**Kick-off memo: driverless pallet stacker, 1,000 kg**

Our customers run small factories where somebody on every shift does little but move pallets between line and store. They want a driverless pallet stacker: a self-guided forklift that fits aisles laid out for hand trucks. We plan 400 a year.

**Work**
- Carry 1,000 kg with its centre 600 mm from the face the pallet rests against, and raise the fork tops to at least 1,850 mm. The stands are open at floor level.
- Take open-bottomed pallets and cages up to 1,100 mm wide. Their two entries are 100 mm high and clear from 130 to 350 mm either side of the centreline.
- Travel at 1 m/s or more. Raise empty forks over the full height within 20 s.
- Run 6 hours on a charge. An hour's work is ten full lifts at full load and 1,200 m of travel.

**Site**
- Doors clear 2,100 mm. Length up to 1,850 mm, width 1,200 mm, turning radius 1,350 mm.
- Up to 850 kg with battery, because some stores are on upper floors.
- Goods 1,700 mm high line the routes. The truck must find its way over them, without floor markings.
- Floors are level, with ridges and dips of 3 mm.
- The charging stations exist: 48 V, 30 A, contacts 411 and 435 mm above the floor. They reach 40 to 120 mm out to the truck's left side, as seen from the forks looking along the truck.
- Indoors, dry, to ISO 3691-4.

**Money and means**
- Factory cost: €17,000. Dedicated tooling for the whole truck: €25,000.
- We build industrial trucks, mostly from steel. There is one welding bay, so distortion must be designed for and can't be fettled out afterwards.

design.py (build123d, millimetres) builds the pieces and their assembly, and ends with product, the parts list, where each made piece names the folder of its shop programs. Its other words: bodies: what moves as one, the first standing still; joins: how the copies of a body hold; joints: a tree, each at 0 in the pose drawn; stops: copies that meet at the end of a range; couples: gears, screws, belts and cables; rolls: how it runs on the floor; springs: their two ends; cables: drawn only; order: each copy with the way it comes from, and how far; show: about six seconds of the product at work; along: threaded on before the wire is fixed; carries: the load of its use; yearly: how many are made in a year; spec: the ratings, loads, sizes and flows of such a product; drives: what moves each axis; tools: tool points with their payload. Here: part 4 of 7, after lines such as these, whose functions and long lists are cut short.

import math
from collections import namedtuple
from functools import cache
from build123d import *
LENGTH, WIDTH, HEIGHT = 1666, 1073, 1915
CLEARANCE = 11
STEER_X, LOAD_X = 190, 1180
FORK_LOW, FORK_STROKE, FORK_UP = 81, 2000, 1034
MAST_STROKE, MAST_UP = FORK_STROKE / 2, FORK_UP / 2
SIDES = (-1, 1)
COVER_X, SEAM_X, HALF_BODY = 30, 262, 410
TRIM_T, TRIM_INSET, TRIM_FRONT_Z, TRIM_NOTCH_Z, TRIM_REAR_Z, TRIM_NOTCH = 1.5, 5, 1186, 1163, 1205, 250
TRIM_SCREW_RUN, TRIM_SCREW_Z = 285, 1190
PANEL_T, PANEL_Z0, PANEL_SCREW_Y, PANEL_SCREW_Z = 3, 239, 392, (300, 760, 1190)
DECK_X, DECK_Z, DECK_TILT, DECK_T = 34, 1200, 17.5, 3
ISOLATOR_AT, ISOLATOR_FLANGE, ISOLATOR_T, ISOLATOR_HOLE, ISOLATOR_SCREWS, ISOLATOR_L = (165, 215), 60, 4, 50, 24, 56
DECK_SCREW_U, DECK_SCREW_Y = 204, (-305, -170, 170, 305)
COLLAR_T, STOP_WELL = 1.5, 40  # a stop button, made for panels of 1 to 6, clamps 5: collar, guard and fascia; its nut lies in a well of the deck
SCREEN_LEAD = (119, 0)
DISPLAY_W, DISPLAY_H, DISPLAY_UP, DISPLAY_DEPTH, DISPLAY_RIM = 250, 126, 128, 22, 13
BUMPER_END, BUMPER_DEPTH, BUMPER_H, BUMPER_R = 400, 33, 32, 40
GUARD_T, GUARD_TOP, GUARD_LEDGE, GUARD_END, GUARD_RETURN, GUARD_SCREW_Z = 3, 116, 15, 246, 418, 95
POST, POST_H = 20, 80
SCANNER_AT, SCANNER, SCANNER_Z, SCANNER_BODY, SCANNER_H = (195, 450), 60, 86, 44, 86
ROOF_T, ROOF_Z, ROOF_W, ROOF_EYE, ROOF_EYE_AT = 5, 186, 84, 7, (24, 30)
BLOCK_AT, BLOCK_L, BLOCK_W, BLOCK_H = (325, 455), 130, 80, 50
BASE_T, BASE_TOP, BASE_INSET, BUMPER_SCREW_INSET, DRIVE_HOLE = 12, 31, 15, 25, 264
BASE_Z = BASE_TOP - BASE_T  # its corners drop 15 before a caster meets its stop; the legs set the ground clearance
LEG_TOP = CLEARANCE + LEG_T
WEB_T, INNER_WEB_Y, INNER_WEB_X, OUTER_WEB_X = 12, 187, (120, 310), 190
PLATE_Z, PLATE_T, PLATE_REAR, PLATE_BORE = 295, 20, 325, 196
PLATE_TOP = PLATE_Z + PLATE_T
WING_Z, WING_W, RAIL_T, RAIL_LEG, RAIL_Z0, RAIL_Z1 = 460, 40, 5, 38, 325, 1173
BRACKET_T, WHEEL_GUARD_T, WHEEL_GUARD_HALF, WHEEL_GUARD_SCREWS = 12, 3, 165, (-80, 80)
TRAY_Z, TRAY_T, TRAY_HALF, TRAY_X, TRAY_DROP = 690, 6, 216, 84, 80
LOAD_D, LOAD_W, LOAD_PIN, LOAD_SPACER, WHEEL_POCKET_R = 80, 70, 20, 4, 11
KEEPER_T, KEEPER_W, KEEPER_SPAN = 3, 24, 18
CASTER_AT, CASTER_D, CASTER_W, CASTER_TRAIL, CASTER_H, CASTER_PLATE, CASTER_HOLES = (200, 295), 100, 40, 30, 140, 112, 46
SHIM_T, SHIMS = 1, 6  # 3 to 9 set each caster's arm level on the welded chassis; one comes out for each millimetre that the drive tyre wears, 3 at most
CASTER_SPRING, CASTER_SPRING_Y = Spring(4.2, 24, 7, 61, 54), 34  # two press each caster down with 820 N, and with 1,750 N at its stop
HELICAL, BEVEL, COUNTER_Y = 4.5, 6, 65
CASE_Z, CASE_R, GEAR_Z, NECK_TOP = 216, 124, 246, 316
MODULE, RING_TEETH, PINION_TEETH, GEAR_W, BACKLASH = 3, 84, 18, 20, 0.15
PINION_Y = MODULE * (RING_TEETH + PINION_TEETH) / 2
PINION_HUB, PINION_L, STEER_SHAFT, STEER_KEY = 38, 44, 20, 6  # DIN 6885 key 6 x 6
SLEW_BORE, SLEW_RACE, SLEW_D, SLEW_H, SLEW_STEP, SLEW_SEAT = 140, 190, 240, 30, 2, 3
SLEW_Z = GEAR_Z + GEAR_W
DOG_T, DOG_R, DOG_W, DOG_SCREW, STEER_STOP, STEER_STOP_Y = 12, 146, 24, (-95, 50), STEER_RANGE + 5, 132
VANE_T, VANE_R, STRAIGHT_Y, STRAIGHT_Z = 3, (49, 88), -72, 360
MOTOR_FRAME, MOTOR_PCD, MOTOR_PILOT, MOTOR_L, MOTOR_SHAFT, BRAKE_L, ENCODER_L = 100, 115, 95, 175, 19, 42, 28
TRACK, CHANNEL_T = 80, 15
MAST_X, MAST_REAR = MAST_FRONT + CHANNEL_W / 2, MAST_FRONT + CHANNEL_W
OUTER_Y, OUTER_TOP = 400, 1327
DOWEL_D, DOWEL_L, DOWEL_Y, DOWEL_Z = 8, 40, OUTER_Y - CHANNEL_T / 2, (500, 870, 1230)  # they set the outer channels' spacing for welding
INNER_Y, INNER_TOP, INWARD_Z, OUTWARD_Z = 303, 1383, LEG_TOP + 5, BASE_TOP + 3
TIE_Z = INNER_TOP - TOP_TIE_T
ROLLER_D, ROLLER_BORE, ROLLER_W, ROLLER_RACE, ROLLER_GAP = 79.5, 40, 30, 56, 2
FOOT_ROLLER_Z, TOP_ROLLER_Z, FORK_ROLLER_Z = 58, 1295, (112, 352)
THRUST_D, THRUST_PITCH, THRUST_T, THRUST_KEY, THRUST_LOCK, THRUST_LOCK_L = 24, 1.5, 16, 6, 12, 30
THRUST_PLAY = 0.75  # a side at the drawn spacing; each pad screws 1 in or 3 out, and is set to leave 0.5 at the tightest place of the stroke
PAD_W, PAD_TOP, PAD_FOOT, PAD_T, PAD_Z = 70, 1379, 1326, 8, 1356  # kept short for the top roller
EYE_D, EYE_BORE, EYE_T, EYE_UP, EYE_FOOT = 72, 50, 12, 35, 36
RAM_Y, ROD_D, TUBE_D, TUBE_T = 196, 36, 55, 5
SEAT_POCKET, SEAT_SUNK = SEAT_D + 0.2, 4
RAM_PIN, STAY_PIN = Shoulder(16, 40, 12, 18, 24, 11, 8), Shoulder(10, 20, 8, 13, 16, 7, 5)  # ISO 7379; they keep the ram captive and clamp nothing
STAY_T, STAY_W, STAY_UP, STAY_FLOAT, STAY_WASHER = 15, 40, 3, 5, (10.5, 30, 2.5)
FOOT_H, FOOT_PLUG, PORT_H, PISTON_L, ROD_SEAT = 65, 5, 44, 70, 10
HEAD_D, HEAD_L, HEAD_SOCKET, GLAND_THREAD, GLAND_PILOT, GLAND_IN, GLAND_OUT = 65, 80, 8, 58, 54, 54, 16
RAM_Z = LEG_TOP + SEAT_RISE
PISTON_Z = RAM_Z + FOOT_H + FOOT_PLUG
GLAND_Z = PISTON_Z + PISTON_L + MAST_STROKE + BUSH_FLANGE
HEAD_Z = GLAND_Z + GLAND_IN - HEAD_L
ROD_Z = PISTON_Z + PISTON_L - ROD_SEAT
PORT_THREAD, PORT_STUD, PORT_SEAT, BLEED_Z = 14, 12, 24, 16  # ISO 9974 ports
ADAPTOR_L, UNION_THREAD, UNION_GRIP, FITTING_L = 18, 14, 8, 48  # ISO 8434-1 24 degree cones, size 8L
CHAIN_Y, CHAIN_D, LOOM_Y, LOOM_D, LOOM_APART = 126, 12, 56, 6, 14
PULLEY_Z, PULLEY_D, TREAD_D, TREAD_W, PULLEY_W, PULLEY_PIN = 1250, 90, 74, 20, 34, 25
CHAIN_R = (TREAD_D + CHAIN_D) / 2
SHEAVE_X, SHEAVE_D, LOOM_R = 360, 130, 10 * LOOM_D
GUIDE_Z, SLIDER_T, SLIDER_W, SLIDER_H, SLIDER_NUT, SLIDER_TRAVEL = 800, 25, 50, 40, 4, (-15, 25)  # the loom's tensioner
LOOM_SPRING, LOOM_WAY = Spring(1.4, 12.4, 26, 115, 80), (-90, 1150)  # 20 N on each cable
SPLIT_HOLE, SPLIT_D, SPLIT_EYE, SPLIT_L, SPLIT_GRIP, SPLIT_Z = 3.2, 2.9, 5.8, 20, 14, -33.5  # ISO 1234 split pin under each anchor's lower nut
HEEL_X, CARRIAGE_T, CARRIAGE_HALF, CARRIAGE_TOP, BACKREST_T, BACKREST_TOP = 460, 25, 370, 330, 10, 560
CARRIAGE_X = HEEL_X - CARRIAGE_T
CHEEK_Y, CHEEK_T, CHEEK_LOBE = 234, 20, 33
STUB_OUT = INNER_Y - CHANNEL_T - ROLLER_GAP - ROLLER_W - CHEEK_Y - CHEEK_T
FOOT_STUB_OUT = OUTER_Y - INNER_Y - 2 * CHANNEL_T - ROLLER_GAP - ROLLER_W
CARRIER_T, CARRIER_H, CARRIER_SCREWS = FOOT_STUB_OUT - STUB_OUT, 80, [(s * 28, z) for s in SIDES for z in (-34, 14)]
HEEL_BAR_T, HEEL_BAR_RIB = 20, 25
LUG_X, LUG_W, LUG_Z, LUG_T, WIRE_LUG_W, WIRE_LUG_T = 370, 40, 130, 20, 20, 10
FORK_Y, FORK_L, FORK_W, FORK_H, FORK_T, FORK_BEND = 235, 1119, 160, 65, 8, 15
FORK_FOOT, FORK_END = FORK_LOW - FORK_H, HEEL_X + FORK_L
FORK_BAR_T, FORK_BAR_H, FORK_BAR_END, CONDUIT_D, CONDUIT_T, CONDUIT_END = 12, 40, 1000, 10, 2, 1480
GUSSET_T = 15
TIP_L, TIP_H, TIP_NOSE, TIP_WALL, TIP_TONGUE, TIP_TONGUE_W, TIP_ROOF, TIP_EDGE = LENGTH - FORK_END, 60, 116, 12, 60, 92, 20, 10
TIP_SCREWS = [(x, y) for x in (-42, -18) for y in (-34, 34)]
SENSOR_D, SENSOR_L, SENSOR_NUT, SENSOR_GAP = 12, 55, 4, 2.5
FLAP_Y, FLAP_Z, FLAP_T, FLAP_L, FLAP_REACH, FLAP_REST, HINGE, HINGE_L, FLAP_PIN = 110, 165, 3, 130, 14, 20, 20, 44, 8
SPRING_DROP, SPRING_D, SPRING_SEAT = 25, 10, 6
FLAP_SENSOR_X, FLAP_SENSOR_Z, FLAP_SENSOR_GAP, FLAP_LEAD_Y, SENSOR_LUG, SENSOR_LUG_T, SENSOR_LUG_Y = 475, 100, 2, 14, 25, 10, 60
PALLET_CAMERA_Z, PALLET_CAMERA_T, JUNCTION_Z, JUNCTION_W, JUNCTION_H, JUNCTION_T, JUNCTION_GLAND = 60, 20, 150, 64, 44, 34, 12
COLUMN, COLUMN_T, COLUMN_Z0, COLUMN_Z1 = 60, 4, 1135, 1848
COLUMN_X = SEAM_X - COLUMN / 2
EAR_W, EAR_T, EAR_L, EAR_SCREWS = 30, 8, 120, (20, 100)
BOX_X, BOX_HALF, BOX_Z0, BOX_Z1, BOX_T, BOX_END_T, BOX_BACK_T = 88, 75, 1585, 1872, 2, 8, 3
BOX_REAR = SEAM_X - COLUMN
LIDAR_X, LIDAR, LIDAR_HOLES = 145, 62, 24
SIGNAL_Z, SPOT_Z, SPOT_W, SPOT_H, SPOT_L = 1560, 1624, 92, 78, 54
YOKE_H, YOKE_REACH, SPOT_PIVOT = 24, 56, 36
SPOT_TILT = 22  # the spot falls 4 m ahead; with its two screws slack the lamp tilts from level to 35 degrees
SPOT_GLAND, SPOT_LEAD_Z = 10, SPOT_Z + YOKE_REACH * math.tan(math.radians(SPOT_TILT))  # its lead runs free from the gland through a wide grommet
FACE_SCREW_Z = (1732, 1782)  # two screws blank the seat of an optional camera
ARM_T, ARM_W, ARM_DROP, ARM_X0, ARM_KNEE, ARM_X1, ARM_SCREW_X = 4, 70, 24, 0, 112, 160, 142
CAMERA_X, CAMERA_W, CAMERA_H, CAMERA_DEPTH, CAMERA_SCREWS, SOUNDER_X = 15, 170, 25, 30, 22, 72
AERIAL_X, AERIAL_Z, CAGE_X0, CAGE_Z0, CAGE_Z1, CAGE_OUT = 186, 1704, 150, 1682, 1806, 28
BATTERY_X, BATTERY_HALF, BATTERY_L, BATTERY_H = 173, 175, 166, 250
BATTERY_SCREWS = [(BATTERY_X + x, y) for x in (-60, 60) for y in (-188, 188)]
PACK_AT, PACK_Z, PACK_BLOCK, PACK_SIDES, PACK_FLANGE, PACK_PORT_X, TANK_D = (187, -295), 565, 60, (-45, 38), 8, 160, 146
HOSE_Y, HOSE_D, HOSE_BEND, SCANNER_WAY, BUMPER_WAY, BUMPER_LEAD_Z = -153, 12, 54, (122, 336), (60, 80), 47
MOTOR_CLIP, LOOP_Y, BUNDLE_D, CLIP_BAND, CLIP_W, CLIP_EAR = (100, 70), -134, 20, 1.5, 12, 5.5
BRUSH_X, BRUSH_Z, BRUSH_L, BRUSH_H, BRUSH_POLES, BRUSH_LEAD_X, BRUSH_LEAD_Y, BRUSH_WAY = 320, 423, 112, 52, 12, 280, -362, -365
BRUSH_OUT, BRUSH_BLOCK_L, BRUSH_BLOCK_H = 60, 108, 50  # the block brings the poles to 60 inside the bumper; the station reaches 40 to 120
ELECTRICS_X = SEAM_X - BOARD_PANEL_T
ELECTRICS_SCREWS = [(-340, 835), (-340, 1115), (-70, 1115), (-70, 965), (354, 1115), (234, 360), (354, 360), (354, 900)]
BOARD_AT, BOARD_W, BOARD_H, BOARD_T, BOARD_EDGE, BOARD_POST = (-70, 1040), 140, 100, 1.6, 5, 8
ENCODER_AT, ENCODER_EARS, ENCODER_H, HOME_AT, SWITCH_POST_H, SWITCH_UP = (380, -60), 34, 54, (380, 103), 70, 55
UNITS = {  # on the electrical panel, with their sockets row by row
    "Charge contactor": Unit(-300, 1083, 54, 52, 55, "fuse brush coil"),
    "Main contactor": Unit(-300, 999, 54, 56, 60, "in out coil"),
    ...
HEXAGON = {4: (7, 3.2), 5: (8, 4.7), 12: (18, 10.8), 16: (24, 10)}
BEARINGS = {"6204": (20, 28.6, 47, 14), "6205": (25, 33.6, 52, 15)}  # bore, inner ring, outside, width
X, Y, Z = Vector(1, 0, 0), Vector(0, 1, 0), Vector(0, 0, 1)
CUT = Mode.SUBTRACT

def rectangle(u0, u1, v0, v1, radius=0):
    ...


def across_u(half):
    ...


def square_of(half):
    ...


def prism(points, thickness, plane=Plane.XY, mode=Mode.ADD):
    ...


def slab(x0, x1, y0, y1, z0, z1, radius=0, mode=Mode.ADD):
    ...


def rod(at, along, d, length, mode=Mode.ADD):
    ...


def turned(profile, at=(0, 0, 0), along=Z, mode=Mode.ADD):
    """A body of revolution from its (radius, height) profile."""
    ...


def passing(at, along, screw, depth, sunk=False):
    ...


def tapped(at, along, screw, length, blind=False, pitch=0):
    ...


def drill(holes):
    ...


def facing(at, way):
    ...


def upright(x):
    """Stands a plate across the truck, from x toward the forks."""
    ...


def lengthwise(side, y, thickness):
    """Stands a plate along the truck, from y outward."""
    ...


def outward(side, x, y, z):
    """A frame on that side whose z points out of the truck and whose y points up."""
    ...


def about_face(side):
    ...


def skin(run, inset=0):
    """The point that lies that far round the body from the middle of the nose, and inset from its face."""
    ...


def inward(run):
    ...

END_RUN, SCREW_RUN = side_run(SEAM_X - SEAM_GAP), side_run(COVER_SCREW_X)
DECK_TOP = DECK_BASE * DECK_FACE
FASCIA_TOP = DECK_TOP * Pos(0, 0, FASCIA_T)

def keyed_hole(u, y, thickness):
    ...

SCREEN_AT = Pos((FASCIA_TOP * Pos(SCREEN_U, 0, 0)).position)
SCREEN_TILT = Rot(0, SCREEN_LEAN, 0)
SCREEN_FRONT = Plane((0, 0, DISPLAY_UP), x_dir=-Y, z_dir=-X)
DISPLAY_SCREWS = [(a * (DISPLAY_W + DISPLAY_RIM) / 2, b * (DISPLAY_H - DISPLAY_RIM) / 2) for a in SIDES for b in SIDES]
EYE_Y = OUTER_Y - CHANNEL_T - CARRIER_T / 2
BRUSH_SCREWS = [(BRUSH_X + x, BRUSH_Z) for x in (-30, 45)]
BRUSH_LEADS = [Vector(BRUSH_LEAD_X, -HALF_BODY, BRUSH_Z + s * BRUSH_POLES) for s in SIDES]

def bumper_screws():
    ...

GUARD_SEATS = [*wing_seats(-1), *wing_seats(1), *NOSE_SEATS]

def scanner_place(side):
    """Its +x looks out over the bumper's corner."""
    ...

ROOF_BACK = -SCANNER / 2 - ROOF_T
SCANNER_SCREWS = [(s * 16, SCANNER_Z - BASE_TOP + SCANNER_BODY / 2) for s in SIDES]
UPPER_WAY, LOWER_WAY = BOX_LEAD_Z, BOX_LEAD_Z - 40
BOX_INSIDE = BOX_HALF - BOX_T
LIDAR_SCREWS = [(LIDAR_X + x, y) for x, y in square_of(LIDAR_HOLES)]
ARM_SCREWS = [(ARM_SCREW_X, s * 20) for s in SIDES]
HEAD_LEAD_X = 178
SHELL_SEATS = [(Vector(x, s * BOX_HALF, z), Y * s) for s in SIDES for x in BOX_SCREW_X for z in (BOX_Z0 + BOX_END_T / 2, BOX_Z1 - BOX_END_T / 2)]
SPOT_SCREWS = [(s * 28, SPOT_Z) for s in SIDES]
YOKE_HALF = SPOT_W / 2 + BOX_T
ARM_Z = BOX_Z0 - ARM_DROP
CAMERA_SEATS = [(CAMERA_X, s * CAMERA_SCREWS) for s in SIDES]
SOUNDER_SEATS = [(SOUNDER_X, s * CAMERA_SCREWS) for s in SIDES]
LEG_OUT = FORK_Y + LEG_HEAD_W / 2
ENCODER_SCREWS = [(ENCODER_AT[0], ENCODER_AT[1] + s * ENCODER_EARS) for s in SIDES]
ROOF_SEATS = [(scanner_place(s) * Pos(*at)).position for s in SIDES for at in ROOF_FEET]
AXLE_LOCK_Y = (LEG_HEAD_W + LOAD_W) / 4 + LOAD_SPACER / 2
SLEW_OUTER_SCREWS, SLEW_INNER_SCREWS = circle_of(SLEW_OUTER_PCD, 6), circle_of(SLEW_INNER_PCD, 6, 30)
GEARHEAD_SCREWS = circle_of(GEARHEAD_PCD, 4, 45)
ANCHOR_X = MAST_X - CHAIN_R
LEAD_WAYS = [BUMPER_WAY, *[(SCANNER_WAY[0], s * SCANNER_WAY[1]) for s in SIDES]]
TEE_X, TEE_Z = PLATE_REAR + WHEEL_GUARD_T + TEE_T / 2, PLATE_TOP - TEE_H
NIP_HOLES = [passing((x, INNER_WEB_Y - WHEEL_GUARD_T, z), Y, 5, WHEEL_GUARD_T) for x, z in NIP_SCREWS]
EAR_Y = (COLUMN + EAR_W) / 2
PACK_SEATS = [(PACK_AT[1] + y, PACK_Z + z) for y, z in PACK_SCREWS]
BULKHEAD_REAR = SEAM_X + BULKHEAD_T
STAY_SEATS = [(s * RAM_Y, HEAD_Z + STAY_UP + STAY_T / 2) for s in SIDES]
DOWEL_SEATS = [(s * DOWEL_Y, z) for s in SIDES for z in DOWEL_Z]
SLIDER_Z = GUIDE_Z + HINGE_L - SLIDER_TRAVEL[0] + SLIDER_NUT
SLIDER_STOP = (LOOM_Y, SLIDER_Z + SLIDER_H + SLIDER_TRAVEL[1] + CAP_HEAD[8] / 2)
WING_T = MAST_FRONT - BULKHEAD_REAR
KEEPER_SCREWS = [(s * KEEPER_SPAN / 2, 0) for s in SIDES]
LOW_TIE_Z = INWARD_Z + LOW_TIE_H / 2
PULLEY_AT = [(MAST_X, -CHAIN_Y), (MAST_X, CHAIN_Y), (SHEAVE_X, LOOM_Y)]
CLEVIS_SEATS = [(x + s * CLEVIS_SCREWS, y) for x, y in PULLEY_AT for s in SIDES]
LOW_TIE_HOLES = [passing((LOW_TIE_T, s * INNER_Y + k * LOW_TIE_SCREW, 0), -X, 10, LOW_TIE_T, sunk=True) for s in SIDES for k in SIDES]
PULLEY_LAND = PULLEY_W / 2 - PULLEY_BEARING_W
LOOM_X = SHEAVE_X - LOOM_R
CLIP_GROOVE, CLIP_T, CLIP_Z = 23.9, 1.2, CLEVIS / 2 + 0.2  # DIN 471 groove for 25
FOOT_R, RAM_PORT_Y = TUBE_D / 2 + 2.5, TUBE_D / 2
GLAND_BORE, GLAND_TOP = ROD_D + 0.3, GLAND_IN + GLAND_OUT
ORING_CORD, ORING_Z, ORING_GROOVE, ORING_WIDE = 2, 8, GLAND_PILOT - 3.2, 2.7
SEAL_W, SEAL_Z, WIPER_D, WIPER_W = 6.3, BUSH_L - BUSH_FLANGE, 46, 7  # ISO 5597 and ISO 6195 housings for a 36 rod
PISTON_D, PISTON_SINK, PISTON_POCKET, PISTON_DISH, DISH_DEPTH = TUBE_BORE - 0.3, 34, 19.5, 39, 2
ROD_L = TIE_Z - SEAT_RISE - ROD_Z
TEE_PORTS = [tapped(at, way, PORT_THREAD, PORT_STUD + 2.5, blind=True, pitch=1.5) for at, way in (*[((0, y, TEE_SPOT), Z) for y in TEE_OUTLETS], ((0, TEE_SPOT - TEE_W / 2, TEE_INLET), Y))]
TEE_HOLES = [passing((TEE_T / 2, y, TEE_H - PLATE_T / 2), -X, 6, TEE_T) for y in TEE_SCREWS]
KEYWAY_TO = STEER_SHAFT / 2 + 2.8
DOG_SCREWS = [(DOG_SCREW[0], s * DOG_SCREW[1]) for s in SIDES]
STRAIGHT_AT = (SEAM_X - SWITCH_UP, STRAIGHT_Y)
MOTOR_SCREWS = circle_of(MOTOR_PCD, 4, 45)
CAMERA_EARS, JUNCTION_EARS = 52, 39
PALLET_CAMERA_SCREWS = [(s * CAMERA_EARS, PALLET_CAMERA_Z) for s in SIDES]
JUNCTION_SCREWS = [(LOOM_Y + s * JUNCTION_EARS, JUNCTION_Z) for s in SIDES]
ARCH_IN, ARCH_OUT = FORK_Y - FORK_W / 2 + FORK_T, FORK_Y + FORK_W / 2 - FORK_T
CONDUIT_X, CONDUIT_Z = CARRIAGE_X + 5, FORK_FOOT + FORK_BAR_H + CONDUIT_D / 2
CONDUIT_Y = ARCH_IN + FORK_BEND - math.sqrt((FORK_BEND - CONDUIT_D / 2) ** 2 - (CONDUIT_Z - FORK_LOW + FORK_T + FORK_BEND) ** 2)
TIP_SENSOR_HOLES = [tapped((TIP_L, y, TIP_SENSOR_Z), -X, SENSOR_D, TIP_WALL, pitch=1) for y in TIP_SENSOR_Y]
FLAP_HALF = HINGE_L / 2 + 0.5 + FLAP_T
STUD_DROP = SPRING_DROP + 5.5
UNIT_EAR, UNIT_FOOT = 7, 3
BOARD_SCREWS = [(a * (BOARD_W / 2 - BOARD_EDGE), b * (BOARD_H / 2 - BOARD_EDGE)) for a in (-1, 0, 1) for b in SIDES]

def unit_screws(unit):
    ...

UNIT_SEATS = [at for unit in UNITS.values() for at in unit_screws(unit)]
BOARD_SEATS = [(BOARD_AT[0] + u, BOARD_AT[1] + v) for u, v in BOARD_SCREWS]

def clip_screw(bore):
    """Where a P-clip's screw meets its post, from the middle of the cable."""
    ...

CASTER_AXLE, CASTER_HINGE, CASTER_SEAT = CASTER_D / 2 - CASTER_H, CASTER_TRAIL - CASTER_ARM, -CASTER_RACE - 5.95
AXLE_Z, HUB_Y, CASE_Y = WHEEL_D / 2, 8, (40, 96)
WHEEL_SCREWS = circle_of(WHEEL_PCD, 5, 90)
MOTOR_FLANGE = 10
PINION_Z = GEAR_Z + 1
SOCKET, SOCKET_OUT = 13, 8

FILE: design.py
def socket_spots(unit):
    names, columns = unit.sockets.split(), min(unit.width // 27, 3)
    rows = math.ceil(len(names) / columns)
    across, down = min(unit.width // columns - 5, 26), min(unit.height // rows, 40)
    return {name: ((k % columns - (columns - 1) / 2) * across, ((rows - 1) / 2 - k // columns) * down) for k, name in enumerate(names)}


@cache
def make_unit(name):
    """A cased unit on the panel: a foot with two ears, a body, and keyed sockets on its face."""
    unit = UNITS[name]
    w, h = unit.width / 2, unit.height / 2
    with BuildPart() as part:
        prism(rectangle(-w, w, -h - 2 * UNIT_EAR, h + 2 * UNIT_EAR, 3), UNIT_FOOT, Plane.YZ.offset(-UNIT_FOOT))
        prism(rectangle(-w, w, -h, h, 4), unit.depth, Plane.YZ.offset(-unit.depth))
        for y, z in socket_spots(unit).values():
            r = SOCKET / 2
            prism([(y - r, z - r), (y + r, z - r), (y + r, z + r - 3), (y + r - 3, z + r), (y - r, z + r)], SOCKET_OUT, Plane.YZ.offset(-unit.depth - SOCKET_OUT))
        for y in (s * (w - step) for s in SIDES for step in (6, 13) if unit.width >= 100):
            slab(-unit.depth, 12 - unit.depth, y - 2, y + 2, -h, h, mode=CUT)
        drill([passing((0, y - unit.y, z - unit.z), -X, 4, UNIT_FOOT) for y, z in unit_screws(unit)])
    return part.part


SCANNER_HOLES = [tapped((-SCANNER / 2, *at), X, 4, 9) for at in SCANNER_SCREWS]

@cache
def make_obstacle_scanner():
    half, low = SCANNER / 2, SCANNER_Z - BASE_TOP
    with BuildPart() as part:
        slab(-half, half, -half, half, low, low + SCANNER_BODY, 6)
        turned([(0, low + SCANNER_BODY), (half - 1, low + SCANNER_BODY), (half - 4, low + SCANNER_H, 10), (0, low + SCANNER_H)])
        rod((-12, 0, low), -Z, 14, 10)
        drill(SCANNER_HOLES)
    return part.part


LIDAR_TAPS = [tapped((*at, 0), Z, 4, 10) for at in square_of(LIDAR_HOLES)]


@cache
def make_navigation_scanner():
    half, top = LIDAR / 2, HEIGHT - BOX_Z1
    with BuildPart() as part:
        slab(-half, half, -half, half, 0, 12, 6)
        turned([(0, 12), (half - 2, 12), (half - 2, 17), (half - 4, 17), (half - 5, top, 14), (0, top)])
        rod((0, 0, 0), -Z, 14, 14)
        drill(LIDAR_TAPS)
    return part.part


SPOT_TAPS = [tapped((-SPOT_PIVOT, s * SPOT_W / 2, 0), Y * -s, 5, 10) for s in SIDES]


@cache
def make_spot_lamp():
    w, h = SPOT_W / 2, SPOT_H / 2
    with BuildPart() as part:
        prism(rectangle(-w, w, -h, h, 6), SPOT_L, Plane.YZ.offset(-SPOT_L))
        rod((-SPOT_L, 0, 0), X, 66, 6, CUT)
        rod((0, 0, 0), X, 11, SPOT_GLAND)
        for y in (s * (w - 5) for s in SIDES):
            for x in (-26, -18, -10):
                slab(x, x + 3, y - 5, y + 5, -h, h, mode=CUT)
        drill(SPOT_TAPS)
    return part.part


@cache
def make_spot_lens():
    with BuildPart() as part:
        turned([(0, 0), (33, 0), (33, 7), (20, 11, 40), (0, 12)])
    return part.part


@cache
def make_signal_lamp():
    with BuildPart() as part:
        turned([(0, -9), (6, -9), (6, 0), (24, 0), (24, 26, 16), (0, 26)])
    return part.part


ARM_TAPS = [tapped((0, s * CAMERA_SCREWS, 0), -Z, 4, 9) for s in SIDES]


@cache
def make_depth_camera():
    with BuildPart() as part:
        prism(rectangle(-CAMERA_W / 2, CAMERA_W / 2, -CAMERA_H, 0, 8), CAMERA_DEPTH, Plane.YZ.offset(-CAMERA_DEPTH / 2))
        for y in (-55, 0, 55):
            rod((-CAMERA_DEPTH / 2, y, -CAMERA_H / 2), X, 13, 2, CUT)
        drill(ARM_TAPS)
    return part.part


@cache
def make_sounder():
    with BuildPart() as part:
        turned([(0, 0), (30, 0), (30, -14), (20, -20), (20, -28), (38, -34), (38, -46, 4), (0, -46)])
        drill(ARM_TAPS)
    return part.part


@cache
def make_aerial():
    with BuildPart() as part:
        rod((0, 0, -12), Z, 12, 12)
        rod((0, 0, 0), Z, 18, 24)
        rod((0, 0, 15), Y, 10, CAGE_Z1 - AERIAL_Z - 8)
    return part.part


@cache
def make_display():
    w, h = DISPLAY_W / 2, DISPLAY_H / 2
    with BuildPart() as part:
        prism(rectangle(-w - DISPLAY_RIM, w + DISPLAY_RIM, -h - 4, h + 4, 4), 2)
        prism(rectangle(-w, w, -h, h, 2), DISPLAY_DEPTH, Plane.XY.offset(-DISPLAY_DEPTH))
        slab(4 - w, w - 4, 2 - h, h - 2, 1, 2, 2, CUT)
        drill([passing((*at, 0), Z, 3, 2) for at in DISPLAY_SCREWS])
    return part.part


CONTROL_THREAD, CONTROL_L = 22, 38


def control(head):
    with BuildPart() as part:
        turned([(0, -CONTROL_L), (9, -CONTROL_L), (9, -16), (CONTROL_THREAD / 2, -16), (CONTROL_THREAD / 2, 0), *head])
    return part.part


@cache
def make_stop_button():
    """Its key takes the twist that releases it."""
    with BuildPart() as part:
        add(control([(14, 0), (14, 10), (10, 10), (10, 19), (20, 19), (20, 31, 7), (0, 33)]))
        slab(0, CONTROL_THREAD / 2 + 1.7, -1.5, 1.5, -4.5, 0)
    return part.part


@cache
def make_stop_collar():
    with BuildPart() as part:
        turned([(CONTROL_THREAD / 2, 0), (28, 0), (28, 9), (26, 9), (24, COLLAR_T), (CONTROL_THREAD / 2, COLLAR_T)])
        keyed_hole(0, 0, COLLAR_T)
    return part.part


@cache
def make_push_button():
    return control([(14.5, 0), (14.5, 3), (13, 5), (11, 5), (11, 6.5, 1), (0, 6.5)])


@cache
def make_deck_socket():
    return control([(15, 0), (15, 4), (12, 4), (12, 24, 4), (0, 24)])


HANDLE_W, HANDLE_L, HANDLE_H, PADLOCK_AT, PADLOCK_D = 14, 56, 26, (14, 11), 7
ISOLATOR_POLES = dict(zip(("in-", "in+", "out-", "out+"), square_of(11)))


def padlock_hole():
    rod((PADLOCK_AT[0], -HANDLE_L, ISOLATOR_T + PADLOCK_AT[1]), Y, PADLOCK_D, 2 * HANDLE_L, CUT)


@cache
def make_isolator():
    """The lug on its flange stops the handle at on and at off, where a padlock goes through both."""
    half = ISOLATOR_FLANGE / 2
    with BuildPart() as part:
        slab(-half, half, -half, half, 0, ISOLATOR_T, 5)
        slab(HANDLE_W / 2, 20, HANDLE_W / 2, 20, ISOLATOR_T, ISOLATOR_T + 18, 1)
        rod((0, 0, 0), -Z, ISOLATOR_HOLE - 2, ISOLATOR_L - 8)
        for at in ISOLATOR_POLES.values():
            rod((*at, 0), -Z, 14, ISOLATOR_L)
        turned([(0, -14.1), (9.1, -14.1), (9.1, -9.9), (5.05, -9.9), (5.05, ISOLATOR_T), (0, ISOLATOR_T)], mode=CUT)
        padlock_hole()
        drill([passing((*at, 0), Z, 4, ISOLATOR_T) for at in square_of(ISOLATOR_SCREWS)])
    return part.part


@cache
def make_isolator_handle():
    """Built at off."""
    with BuildPart() as part:
        prism(across_u([(HANDLE_L / 2, ISOLATOR_T + 3), (HANDLE_L / 2, ISOLATOR_T + HANDLE_H, 6)]), HANDLE_W, Plane.XZ.offset(-HANDLE_W / 2))
        turned([(0, -14), (9, -14), (9, -10), (5, -10), (5, ISOLATOR_T + 3), (0, ISOLATOR_T + 3)])
        padlock_hole()
    return part.part


@cache
def make_barrel_sensor():
    """M12 x 1, its face on z = 0."""
    with BuildPart() as part:
        turned([(0, 0), (SENSOR_D / 2, 0), (SENSOR_D / 2, 8 - SENSOR_L), (4.5, 8 - SENSOR_L), (4.5, -SENSOR_L), (0, -SENSOR_L)])
    return part.part


def eared_box(length, width, height, ears, glands=()):
    with BuildPart() as part:
        slab(-length / 2, length / 2, -width / 2, width / 2, 0, height, 4)
        slab(-ears - 7, ears + 7, -8, 8, 0, UNIT_FOOT, 3)
        for across, out in glands:
            rod((across, -width / 2, out), -Y, 12, JUNCTION_GLAND)
        drill([passing((s * ears, 0, 0), Z, 5, UNIT_FOOT) for s in SIDES])
    return part.part


@cache
def make_height_encoder():
    return eared_box(52, 30, ENCODER_H, ENCODER_EARS)


@cache
def make_pallet_camera():
    return eared_box(88, 34, PALLET_CAMERA_T, CAMERA_EARS)


@cache
def make_junction_box():
    return eared_box(JUNCTION_W, JUNCTION_H, JUNCTION_T, JUNCTION_EARS, [(s * LOOM_APART / 2, CARRIAGE_X - SHEAVE_X - LOOM_R) for s in SIDES])


@cache
def make_brush_plate():
    """An insulated lead is brazed to each strip and potted in the plastic base, so nothing behind it is bare."""
    with BuildPart() as part:
        prism(rectangle(-BRUSH_L / 2, BRUSH_L / 2, -BRUSH_H / 2, BRUSH_H / 2, 4), 3)
        for v in (-BRUSH_POLES, BRUSH_POLES):
            slab(4 - BRUSH_L / 2, BRUSH_L / 2 - 4, v - 3, v + 3, 3, 6, 2)
        drill([passing((x - BRUSH_X, 0, 3), -Z, 4, 3) for x, _ in BRUSH_SCREWS])
    return part.part


@cache
def make_column_cap():
    half, inside = COLUMN / 2, COLUMN / 2 - COLUMN_T + 0.1  # a push fit in the tube
    with BuildPart() as part:
        slab(-half, half, -half, half, 0, 4, 1.5 * COLUMN_T)
        slab(-inside, inside, -inside, inside, -12, 0, 0.5 * COLUMN_T)
        slab(2 - inside, inside - 2, 2 - inside, inside - 2, -12, 0, mode=CUT)
    return part.part


# ---------------------------------------------------------------- places

MAST, CARRIAGE, STEER = Pos(0, 0, MAST_UP), Pos(0, 0, FORK_UP), Pos(STEER_X, 0, 0)
LOAD_AXLES = [outward(s, LOAD_X, FORK_Y, LOAD_D / 2) for s in SIDES]
LOAD_BEARINGS = [at * Rot(turn, 0, 0) * Pos(0, 0, LOAD_W / 2 - BEARINGS["6204"][3]) for at in LOAD_AXLES for turn in (0, 180)]
KEEPERS = [outward(s, LOAD_X - KEEPER_SPAN / 2, LEG_OUT, LOAD_D / 2) for s in SIDES]
CASTERS = [Pos(CASTER_AT[0], s * CASTER_AT[1], CASTER_H) for s in SIDES]
CASTER_SPRINGS = [at * facing((CASTER_TRAIL, s * CASTER_SPRING_Y, CASTER_SEAT), -Z) for at in CASTERS for s in SIDES]
MOTOR_AT, GEARHEAD_AT = STEER * Pos(0, 0, NECK_TOP), STEER * Pos(0, PINION_Y, PLATE_TOP)
PINION_TURN = Rot(0, 0, 90 + 180 / PINION_TEETH)
PINION_AT = STEER * Pos(0, PINION_Y, PINION_Z) * PINION_TURN
RAM_PORTS = [facing((MAST_X, s * (RAM_Y - RAM_PORT_Y), RAM_Z + PORT_H), Y * -s) for s in SIDES]
BALL_SEATS = [facing((MAST_X, s * RAM_Y, z), way) for z, way in ((LEG_TOP - SEAT_SUNK, Z), (TIE_Z + MAST_UP + SEAT_SUNK, -Z)) for s in SIDES]
STAY_PINS = [facing((BULKHEAD_REAR + STAY_FLOAT - STAY_PIN.length, *at), -X) for at in STAY_SEATS]
OIL_TEE = Pos(TEE_X, 0, TEE_Z)
ADAPTORS = [*[OIL_TEE * facing(port.at, -port.along) for port in TEE_PORTS], facing((PACK_PORT_X, PACK_AT[1] + PACK_SIDES[1], PACK_Z), Y)]
BLEEDERS = [facing((MAST_X, s * (RAM_Y - HEAD_D / 2), HEAD_Z + BLEED_Z), Y * -s) for s in SIDES]
CARRIER_Y = OUTER_Y - CHANNEL_T - CARRIER_T
FOOT_STUBS = [MAST * outward(s, MAST_X, INNER_Y + CHANNEL_T, FOOT_ROLLER_Z) for s in SIDES]
TOP_STUBS = [facing((MAST_X, s * CARRIER_Y, TOP_ROLLER_Z), Y * -s) for s in SIDES]
FORK_STUBS = [CARRIAGE * outward(s, MAST_X, CHEEK_Y + CHEEK_T, z) for s in SIDES for z in FORK_ROLLER_Z]
ROLLERS = [at * Pos(0, 0, STUB_OUT) for at in TOP_STUBS + FORK_STUBS] + [at * Pos(0, 0, FOOT_STUB_OUT) for at in FOOT_STUBS]
THRUST_PADS = [at * Pos(0, 0, ROLLER_W + ROLLER_GAP - THRUST_PLAY - THRUST_T) for at in ROLLERS]
PADS = [MAST * outward(s, MAST_X, INNER_Y + CHANNEL_T, PAD_Z) for s in SIDES]
LOW_TIE = MAST * Pos(MAST_REAR, 0, LOW_TIE_Z)
PULLEYS = [MAST * outward(1 if y > 0 else -1, x, abs(y), PULLEY_Z) for x, y in PULLEY_AT]
PULLEY_BEARINGS = [at * Rot(turn, 0, 0) * Pos(0, 0, PULLEY_LAND) for at in PULLEYS for turn in (0, 180)]
ANCHORS = [*[Pos(ANCHOR_X, s * CHAIN_Y, PLATE_TOP) for s in SIDES], *[CARRIAGE * Pos(MAST_X + CHAIN_R, s * CHAIN_Y, LUG_Z + LUG_T) for s in SIDES]]
TIPS = [CARRIAGE * Pos(FORK_END, s * FORK_Y, FORK_LOW) for s in SIDES]
SENSOR_SEATS = [tip * facing(h.at + h.along * TIP_WALL, h.along) for tip in TIPS for h in TIP_SENSOR_HOLES]
SENSOR_SEATS += [CARRIAGE * facing((FLAP_SENSOR_X, s * (SENSOR_LUG_Y - SENSOR_LUG_T / 2), FLAP_SENSOR_Z), Y * -s) for s in SIDES]
SENSOR_SEATS += [facing((HOME_AT[0] - POST / 2, HOME_AT[1], BASE_TOP + SWITCH_UP), -X), Pos(*STRAIGHT_AT, STRAIGHT_Z + POST / 2)]
HINGES = [CARRIAGE * Pos(HEEL_X + HINGE / 2, s * FLAP_Y, FLAP_Z) for s in SIDES]
FLAPS = [at * Rot(0, -FLAP_REST, 0) for at in HINGES]
FLAP_PINS = [at * outward(s, 0, 0, 0) for s, at in zip(SIDES, HINGES)]
FLAP_SPRINGS = [CARRIAGE * facing((HEEL_X - SPRING_SEAT, s * FLAP_Y, FLAP_Z - SPRING_DROP), X) for s in SIDES]
BOARD = Plane((ELECTRICS_X - BOARD_POST, *BOARD_AT), x_dir=-Y, z_dir=-X).location
SCANNERS = [scanner_place(s) for s in SIDES]
BLOCKS = [Pos(BLOCK_AT[0], s * BLOCK_AT[1], BASE_TOP) for s in SIDES]
BRUSH = outward(-1, BRUSH_X, HALF_BODY + BRUSH_OUT, BRUSH_Z)
TRIM_SEATS = [facing(skin(s * TRIM_SCREW_RUN, TRIM_INSET) + Z * TRIM_SCREW_Z, -inward(s * TRIM_SCREW_RUN)) for s in SIDES]
DISPLAY = SCREEN_AT * SCREEN_TILT * SCREEN_FRONT.location
POST_TAP = GUARD_SCREW_Z - BASE_TOP
TENSIONER = Pos(BULKHEAD_REAR + HINGE / 2, LOOM_Y, 0)
LOOM_CLIPS = [Plane((LOOM_X, LOOM_Y + s * LOOM_APART / 2, SLIDER_Z + SLIDER_H / 2), x_dir=Y * s, z_dir=Z * s).location for s in SIDES]
BUNDLE_CLIP = Plane((*MOTOR_CLIP, TRAY_Z - TRAY_T - POST_TAP + clip_screw(BUNDLE_D).X), x_dir=-Z, z_dir=-Y).location
CLIP_SEATS = [((clip * Pos(clip_screw(bore))).position, Plane(clip).y_dir) for clip, bore in ((BUNDLE_CLIP, BUNDLE_D), *[(clip, LOOM_D) for clip in LOOM_CLIPS])]
ISOLATOR = FASCIA_TOP * Pos(*ISOLATOR_AT)
YOKE = Pos(BOX_X, 0, SPOT_Z)
SPOT_AT = YOKE * Pos(-YOKE_REACH, 0, 0) * Rot(0, -SPOT_TILT, 0) * Pos(SPOT_PIVOT, 0, 0)


def on_rams(z):
    return [Pos(MAST_X, s * RAM_Y, z) * about_face(s) for s in SIDES]


def on_panel(name):
    return [Pos(ELECTRICS_X, UNITS[name].y, UNITS[name].z)]


def on_flanks(inset, heights):
    return [facing(skin(s * SCREW_RUN, inset) + Z * z, -inward(s * SCREW_RUN)) for s in SIDES for z in heights]


def on_deck(spots, up=0):
    return [FASCIA_TOP * Pos(u, s * y, up) for s in SIDES for u, y in spots]


def turned_over(side, thickness):
    """A flat piece of the far side, laid on its other face for the near side."""
    return Pos() if side > 0 else Pos(0, 0, thickness) * Rot(180, 0, 0)


def behind_carriage(y, z):
    return CARRIAGE * Plane((CARRIAGE_X, y, z), x_dir=Y, z_dir=-X).location


PLACES = {
    # Chassis
    "Base plate": [Pos(0, 0, BASE_Z)],
    "Near leg": [Pos(0, -FORK_Y, CLEARANCE)],
    "Far leg": [Pos(0, FORK_Y, CLEARANCE)],
    "Guard post": [Plane(at + way * GUARD_T - Z * (at.Z - BASE_TOP), x_dir=way, z_dir=Z).location for at, way in GUARD_SEATS],
    "Outer channel": [Pos(MAST_X, s * OUTER_Y, BASE_TOP) * about_face(s) for s in SIDES],
    "Inner web": [lengthwise(s, INNER_WEB_Y, WEB_T) for s in SIDES],
    "Outer web": [lengthwise(s, OUTER_Y - WEB_T, WEB_T) for s in SIDES],
    "Caster shelf": [at * Pos(0, 0, SHIMS * SHIM_T) * turned_over(s, WEB_T) for s, at in zip(SIDES, CASTERS)],
    "Steering stop": [STEER * Pos(0, 0, CASE_Z - DOG_T) * turned_over(s, DOG_T) for s in SIDES],
    "Drive plate": [Pos(0, 0, PLATE_Z)],
    "Pinion guard": [STEER],
    "Pinion guard screw": [STEER * facing(hole.at, -Y) for hole in NIP_HOLES],
    "Bulkhead": [upright(SEAM_X)],
    "Wing bar": [Pos(BULKHEAD_REAR + WING_T / 2, s * (OUTER_Y - WING_W / 2), WING_Z) * about_face(s) for s in SIDES],
    "Mast dowel": [facing((MAST_X, s * DOWEL_Y, BASE_Z), Z) for s in SIDES] + [facing((SEAM_X, *at), X) for at in DOWEL_SEATS],
    "Near cover rail": [Pos()],
    "Far cover rail": [Pos()],
    "Deck bracket": [Plane.XZ.offset(-y - BRACKET_T / 2).location for y in DECK_SCREW_Y],
    "Battery tray": [Pos(0, 0, TRAY_Z)],
    "Clip post": [Plane(at + Z * POST_TAP, x_dir=way, z_dir=-Z).location for at, way in CLIP_SEATS[:1]],
    "Switch post": [Pos(HOME_AT[0] - POST / 2, HOME_AT[1], BASE_TOP), Plane((SEAM_X, STRAIGHT_Y, STRAIGHT_Z - POST / 2), x_dir=Z, z_dir=-X).location],
    "Tensioner guide": [TENSIONER * Pos(0, 0, GUIDE_Z + HINGE_L / 2) * Rot(90, 0, 0)],
    # Load wheels and casters
    "Load wheel": LOAD_AXLES,
    "Load bearing inner": LOAD_BEARINGS,
    "Load bearing outer": LOAD_BEARINGS,
    "Load spacer": [at * Rot(turn, 0, 0) * Pos(0, 0, LOAD_W / 2) for at in LOAD_AXLES for turn in (0, 180)],
    "Load pin": LOAD_AXLES,
    "Load pin lock": [Pos(LOAD_X, s * (FORK_Y + AXLE_LOCK_Y), LOAD_D / 2 + LOAD_PIN / 2 - 1.51 + 16) for s in SIDES],
    "Pin keeper": KEEPERS,
    "Keeper screw": [keeper * Pos(*at, KEEPER_T) for keeper in KEEPERS for at in KEEPER_SCREWS],
    "Caster plate": CASTERS,
    "Caster fork": CASTERS,
    "Caster arm": CASTERS,
    "Caster wheel": [at * facing((CASTER_TRAIL, 0, CASTER_D / 2 - CASTER_H), Y) for at in CASTERS],
    "Caster spring": CASTER_SPRINGS,
    "Caster shim": [at * Pos(0, 0, k * SHIM_T) for at in CASTERS for k in range(SHIMS)],
    "Caster screw": [at * facing((x, y, -5), -Z) for at in CASTERS for x, y in square_of(CASTER_HOLES)],
    # Drive unit and steering
    "Gearbox housing": [STEER],
    "Gearbox input": [STEER],
    "Gearbox countershaft": [STEER * Pos(0, COUNTER_Y, 0)],
    "Gearbox output": [STEER * Pos(0, 0, AXLE_Z)],
    "Drive wheel": [STEER * Pos(0, 0, AXLE_Z)],
    "Wheel screw": [facing((STEER_X + x, HUB_Y - 14, AXLE_Z + z), -Y) for x, z in WHEEL_SCREWS],
    "Steering ring": [STEER * Pos(0, 0, GEAR_Z)],
    "Slewing inner ring": [STEER * Pos(0, 0, SLEW_Z)],
    "Slewing outer ring": [STEER * Pos(0, 0, SLEW_Z)],
    "Inner ring screw": [STEER * Pos(*at, SLEW_Z + SLEW_H) for at in SLEW_INNER_SCREWS],
    "Outer ring screw": [STEER * Pos(*at, PLATE_TOP) for at in SLEW_OUTER_SCREWS],
    "Traction stator": [MOTOR_AT],
    "Traction rotor": [MOTOR_AT],
    "Traction brake": [MOTOR_AT * Pos(0, 0, MOTOR_L)],
    "Traction encoder": [MOTOR_AT * Pos(0, 0, MOTOR_L + BRAKE_L)],
    "Motor screw": [MOTOR_AT * Pos(x, y, MOTOR_FLANGE + VANE_T * (x > 0)) for x, y in MOTOR_SCREWS],
    "Steering vane": [MOTOR_AT * Pos(0, 0, MOTOR_FLANGE)],
    "Straight switch": [facing((*STRAIGHT_AT, NECK_TOP + MOTOR_FLANGE + VANE_T + SENSOR_GAP), -Z)],
    "Steering dog": [STEER * Pos(0, 0, CASE_Z - DOG_T)],
    "Dog screw": [STEER * facing((*at, CASE_Z - DOG_T), -Z) for at in DOG_SCREWS],
    "Steering motor": [GEARHEAD_AT],
    "Steering shaft": [GEARHEAD_AT * PINION_TURN],
    "Steering pinion": [PINION_AT],
    "Pinion lock": [PINION_AT * facing((KEYWAY_TO - 0.3 + 6, 0, PINION_L - 10), X)],
    "Gearhead screw": [GEARHEAD_AT * Pos(*at, MOTOR_FLANGE) for at in GEARHEAD_SCREWS],
    "Wheel guard": [upright(PLATE_REAR)],
    "Wheel guard screw": [facing((PLATE_REAR + WHEEL_GUARD_T, y, PLATE_Z + PLATE_T / 2), X) for y in WHEEL_GUARD_SCREWS],
    # Hydraulics
    "Hose grommet": [Pos(PACK_PORT_X, HOSE_Y, PLATE_TOP)],
    "Power pack": [Pos(*PACK_AT, PACK_Z)],
    "Pack screw": [facing((SEAM_X - PACK_FLANGE, *at), -X) for at in PACK_SEATS],
    "Oil tee": [OIL_TEE],
    "Tee screw": [OIL_TEE * facing(hole.at, X) for hole in TEE_HOLES],
    "Hose fitting": ADAPTORS,
    "Burst valve": RAM_PORTS,
    "Hose end": [at * Pos(0, 0, ADAPTOR_L) for at in ADAPTORS + RAM_PORTS],
    "Conical seat": BALL_SEATS,
    "Spherical washer": BALL_SEATS,
    "Ram foot": on_rams(RAM_Z),
    "Ram tube": on_rams(RAM_Z + FOOT_H),
    "Ram head": on_rams(HEAD_Z),
    "Ram stay": [Pos(MAST_X, s * RAM_Y, HEAD_Z + STAY_UP) for s in SIDES],
    "Stay screw": STAY_PINS,
    "Stay washer": [at * Rot(180, 0, 0) for at in STAY_PINS],
    "Bleed valve": BLEEDERS,
    "Gland": on_rams(GLAND_Z),
    "Gland O-ring": on_rams(GLAND_Z + ORING_Z + ORING_WIDE / 2),
    "Rod seal": on_rams(GLAND_Z + SEAL_Z + 0.5),
    "Guide bush": on_rams(GLAND_Z),
    "Wiper": on_rams(GLAND_Z + GLAND_TOP - WIPER_W),
    "Ram rod": on_rams(ROD_Z + MAST_UP),
    "Piston": on_rams(PISTON_Z + MAST_UP),
    "Piston screw": [at * Rot(180, 0, 0) for at in on_rams(PISTON_Z + PISTON_SINK + MAST_UP)],
    "Ram foot screw": [at * Rot(180, 0, 0) for at in on_rams(RAM_Z - RAM_PIN.length)],
    "Rod screw": on_rams(ROD_Z + ROD_L + RAM_PIN.length + MAST_UP),
    # Inner mast, rollers and pulleys
    "Inward channel": [MAST * Pos(MAST_X, s * INNER_Y, INWARD_Z) * about_face(s) for s in SIDES],
    "Outward channel": [MAST * Pos(MAST_X, s * INNER_Y, OUTWARD_Z) * about_face(-s) for s in SIDES],
    "Top tie": [MAST * Pos(0, 0, TIE_Z)],
    "Low tie": [LOW_TIE],
    "Tie screw": [LOW_TIE * facing(hole.at, X) for hole in LOW_TIE_HOLES],
    "Foot stub": FOOT_STUBS,
    "Roller stub": TOP_STUBS + FORK_STUBS,
    "Roller inner ring": ROLLERS,
    "Roller": ROLLERS,
    "Thrust pad": THRUST_PADS,
    "Thrust lock": [at * facing((0, 0, -THRUST_LOCK_L), -Z) for at in THRUST_PADS],
    "Roller carrier": [outward(s, MAST_X, CARRIER_Y, TOP_ROLLER_Z) for s in SIDES],
    "Lifting eye": [outward(s, MAST_X, EYE_Y - EYE_T / 2, OUTER_TOP) for s in SIDES],
    "Carrier screw": [outward(s, MAST_X + x, OUTER_Y, TOP_ROLLER_Z + z) for s in SIDES for x, z in CARRIER_SCREWS],
    "Stop pad": PADS,
    "Pad screw": [at * Pos(0, 0, PAD_T) for at in PADS],
    "Clevis": [Pos(at.position) for at in PULLEYS],
    "Clevis screw": [MAST * Pos(*at, INNER_TOP) for at in CLEVIS_SEATS],
    "Pulley": PULLEYS[:2],
    "Loom sheave": PULLEYS[2:],
    "Pulley bearing inner": PULLEY_BEARINGS,
    "Pulley bearing outer": PULLEY_BEARINGS,
    "Pulley spacer": [at * Rot(turn, 0, 0) * Pos(0, 0, PULLEY_W / 2) for at in PULLEYS for turn in (0, 180)],
    "Pulley pin": PULLEYS,
    "Circlip": [at * Pos(0, 0, CLIP_Z + 0.05) for at in PULLEYS],
    "Chain anchor": ANCHORS,
    "Anchor nut": [at * Pos(0, 0, z) for at in ANCHORS for z in (0, -PLATE_T - HEXAGON[12][1])],
    "Anchor split pin": [at * outward(1, 0, 0, SPLIT_Z) for at in ANCHORS],
    "Height encoder": [Pos(*ENCODER_AT, BASE_TOP) * Rot(0, 0, 90)],
    "Encoder screw": [Pos(*at, BASE_TOP + UNIT_FOOT) for at in ENCODER_SCREWS],
    "Wire eye": [CARRIAGE * facing((*ENCODER_AT, LUG_Z), -Z)],

    "Mast switch": [facing((MAST_REAR - SENSOR_GAP, HOME_AT[1], BASE_TOP + SWITCH_UP), X)],
    "Loom slider": [TENSIONER * Pos(0, 0, SLIDER_Z)],
    "Tensioner rod": [TENSIONER * facing((0, 0, GUIDE_Z - LOOM_SPRING.fitted), -Z)],
    "Tensioner nut": [TENSIONER * facing((0, 0, SLIDER_Z), -Z)],
    "Tensioner spring": [TENSIONER * Pos(0, 0, GUIDE_Z - LOOM_SPRING.fitted)],
    "Tensioner stop": [facing((BULKHEAD_REAR, *SLIDER_STOP), X)],
    # Carriage and forks
    "Carriage plate": [CARRIAGE * upright(CARRIAGE_X)],
    "Heel bar": [CARRIAGE * Pos(CARRIAGE_X - HEEL_BAR_T / 2, 0, 0) * about_face(-s) * upright(-HEEL_BAR_T / 2) for s in SIDES],
    "Backrest": [CARRIAGE * upright(CARRIAGE_X)],
    "Cheek": [CARRIAGE * lengthwise(s, CHEEK_Y, CHEEK_T) for s in SIDES],
    "Chain lug": [CARRIAGE * Pos(0, s * CHAIN_Y, LUG_Z) for s in SIDES],
    "Wire lug": [CARRIAGE * Pos(0, ENCODER_AT[1], LUG_Z)],
    "Fork": [CARRIAGE * Pos(HEEL_X, s * FORK_Y, FORK_LOW) for s in SIDES],
    "Fork bar": [CARRIAGE * Pos(0, s * y, FORK_FOOT) for s in SIDES for y in (ARCH_IN + FORK_BAR_T / 2, ARCH_OUT - FORK_BAR_T / 2)],
    "Fork conduit": [CARRIAGE * facing((CONDUIT_X, s * CONDUIT_Y, CONDUIT_Z), X) for s in SIDES],
    "Gusset": [CARRIAGE * Pos(HEEL_X, 0, 0) * lengthwise(s, y, GUSSET_T) for s in SIDES for y in (ARCH_IN - FORK_T - GUSSET_T, ARCH_OUT + FORK_T)],
    "Fork tip": TIPS,
    "Tip screw": [tip * Pos(*at) for tip in TIPS for at in TIP_SCREWS],
    "Tip sensor": [tip * facing(h.at + h.along, -h.along) for tip in TIPS for h in TIP_SENSOR_HOLES],
    "Hinge block": HINGES,
    "Sensor lug": [CARRIAGE * Pos(HEEL_X, s * SENSOR_LUG_Y, FLAP_SENSOR_Z) for s in SIDES],
    "Pallet flap": FLAPS,
    "Flap stud": [at * facing((FLAP_REACH + FLAP_T, 0, -STUD_DROP), -X) for at in FLAPS],
    "Flap pin": FLAP_PINS,
    "Flap clip": [at * Pos(0, 0, FLAP_HALF + 0.22) for at in FLAP_PINS],
    "Flap spring": FLAP_SPRINGS,
    "Sensor nut": SENSOR_SEATS,
    "Flap switch": [CARRIAGE * outward(s, FLAP_SENSOR_X, FLAP_Y - FLAP_HALF - FLAP_SENSOR_GAP, FLAP_SENSOR_Z) for s in SIDES],
    "Pallet camera": [behind_carriage(0, PALLET_CAMERA_Z)],
    "Junction box": [behind_carriage(LOOM_Y, JUNCTION_Z)],
    "Carriage screw": [behind_carriage(*at) * Pos(0, 0, UNIT_FOOT) for at in PALLET_CAMERA_SCREWS + JUNCTION_SCREWS],
    # Supply and electrics
    "Cable grommet": [Pos(*at, PLATE_TOP) for at in LEAD_WAYS],
    "Brush grommet": [facing((BULKHEAD_REAR, BRUSH_WAY, BRUSH_Z + s * BRUSH_POLES), X) for s in SIDES],
    "Panel grommet": [facing(at + Y * PANEL_T, Y) for at in BRUSH_LEADS],
    "Nose grommet": [facing((BUMPER_DEPTH + GUARD_T, BUMPER_WAY[1], BUMPER_LEAD_Z), X)],
    "Column grommet": [facing((BOX_REAR, 0, z), -X) for z in (UPPER_WAY, LOWER_WAY)],
    "Head grommet": [Pos(HEAD_LEAD_X, 0, BOX_Z0 + BOX_END_T)],
    "Spot grommet": [facing((BOX_X + BOX_T, 0, SPOT_LEAD_Z), X)],
    "Deck grommet": [DECK_TOP * facing((*SCREEN_LEAD, -DECK_T), -Z)],
    "Loom grommet": [facing((BULKHEAD_REAR, *LOOM_WAY), X)],
    "Loom clip": LOOM_CLIPS,
    "Bundle clip": [BUNDLE_CLIP],
    "Clip screw": [facing(at - way * 2 * CLIP_BAND, -way) for at, way in CLIP_SEATS],
    "Battery": [Pos(BATTERY_X, 0, TRAY_Z)],
    "Battery screw": [Pos(*at, TRAY_Z + 4) for at in BATTERY_SCREWS],
    "Electrical panel": [upright(ELECTRICS_X)],
    "Panel screw": [facing((ELECTRICS_X, *at), -X) for at in ELECTRICS_SCREWS],
    "Charge contactor": on_panel("Charge contactor"),
    "Main contactor": on_panel("Main contactor"),
    "Fuse holder": on_panel("Fuse holder"),
    "Precharge unit": on_panel("Precharge unit"),
    "Distribution block": on_panel("Distribution block"),
    "Converter": on_panel("Converter"),
    "Safety controller": on_panel("Safety controller"),
    "Navigation computer": on_panel("Navigation computer"),
    "Network client": on_panel("Network client"),
    "Pump controller": on_panel("Pump controller"),
    "Steering drive": on_panel("Steering drive"),
    "Traction drive": on_panel("Traction drive"),
    "Unit screw": [facing((ELECTRICS_X - UNIT_FOOT, *at), -X) for at in UNIT_SEATS],
    "Board post": [facing((ELECTRICS_X, *at), -X) for at in BOARD_SEATS],
    "Output board": [BOARD],
    "Board screw": [BOARD * Pos(*at, BOARD_T) for at in BOARD_SCREWS],
    # Sensor column and head
    "Column": [Pos(COLUMN_X, 0, COLUMN_Z0)],
    "Column ear": [upright(SEAM_X - EAR_T) * Pos(s * EAR_Y, COLUMN_Z0) for s in SIDES],
    "Column screw": [facing((SEAM_X - EAR_T, s * EAR_Y, COLUMN_Z0 + v), -X) for s in SIDES for v in EAR_SCREWS],
    "Column cap": [Pos(COLUMN_X, 0, COLUMN_Z1)],
    "Head back": [upright(BOX_REAR - BOX_BACK_T)],
    "Head floor": [Pos(0, 0, BOX_Z0)],
    "Head top": [Pos(0, 0, BOX_Z1 - BOX_END_T)],
    "Head shell": [Pos()],
    "Shell screw": [facing(at, out) for at, out in SHELL_SEATS],
    "Face screw": [facing((BOX_X, 0, z), -X) for z in FACE_SCREW_Z],
    "Face nut": [facing((BOX_X + BOX_T, 0, z), X) for z in FACE_SCREW_Z],
    "Navigation scanner": [Pos(LIDAR_X, 0, BOX_Z1)],
    "Navigation screw": [facing((*at, BOX_Z1 - BOX_END_T), -Z) for at in LIDAR_SCREWS],
    "Spot yoke": [YOKE],
    "Yoke screw": [facing((BOX_X - BOX_T, *at), -X) for at in SPOT_SCREWS],
    "Yoke nut": [facing((BOX_X + BOX_T, *at), X) for at in SPOT_SCREWS],
    "Spot lamp": [SPOT_AT],
    "Spot lens": [SPOT_AT * facing((6 - SPOT_L, 0, 0), -X)],
    "Spot screw": [YOKE * outward(s, -YOKE_REACH, YOKE_HALF, 0) for s in SIDES],
    "Signal lamp": [outward(s, COLUMN_X, COLUMN / 2, SIGNAL_Z) for s in SIDES],
    "Near aerial cage": [Pos(0, -BOX_HALF, 0)],
    "Far aerial cage": [Pos(0, BOX_HALF, 0)],
    "Aerial": [outward(s, AERIAL_X, BOX_HALF + BOX_T, AERIAL_Z) for s in SIDES],
    "Aerial nut": [facing((AERIAL_X, s * BOX_INSIDE, AERIAL_Z), Y * -s) for s in SIDES],
    "Camera arm": [Pos()],
    "Arm screw": [facing((*at, BOX_Z0 - ARM_T), -Z) for at in ARM_SCREWS],
    "Depth camera": [Pos(CAMERA_X, 0, ARM_Z - ARM_T)],
    "Sounder": [Pos(SOUNDER_X, 0, ARM_Z - ARM_T)],
    "Camera screw": [Pos(*at, ARM_Z) for at in CAMERA_SEATS + SOUNDER_SEATS],
    # Bumper, guards and obstacle scanners
    "Bumper": [Pos(0, 0, BASE_TOP)],
    "Bumper screw": [facing(at + Z * BASE_Z, -Z) for at in bumper_screws()],
    "Near floor guard": [Pos()],
    "Far floor guard": [Pos()],
    "Nose guard": [Pos()],
    "Guard screw": [facing(at, -way) for at, way in GUARD_SEATS],
    "Scanner roof": SCANNERS,
    "Obstacle scanner": SCANNERS,
    "Scanner screw": [place * facing((ROOF_BACK, *at), -X) for place in SCANNERS for at in SCANNER_SCREWS],
    "Roof screw": [Pos(at + Z * ROOF_T) for at in ROOF_SEATS],
    "Bump block": BLOCKS,
    "Block bolt": [at * Pos(0, 0, BLOCK_H) for at in BLOCKS],
    # Covers and deck
    "Near side panel": [Pos()],
    "Far side panel": [Pos()],
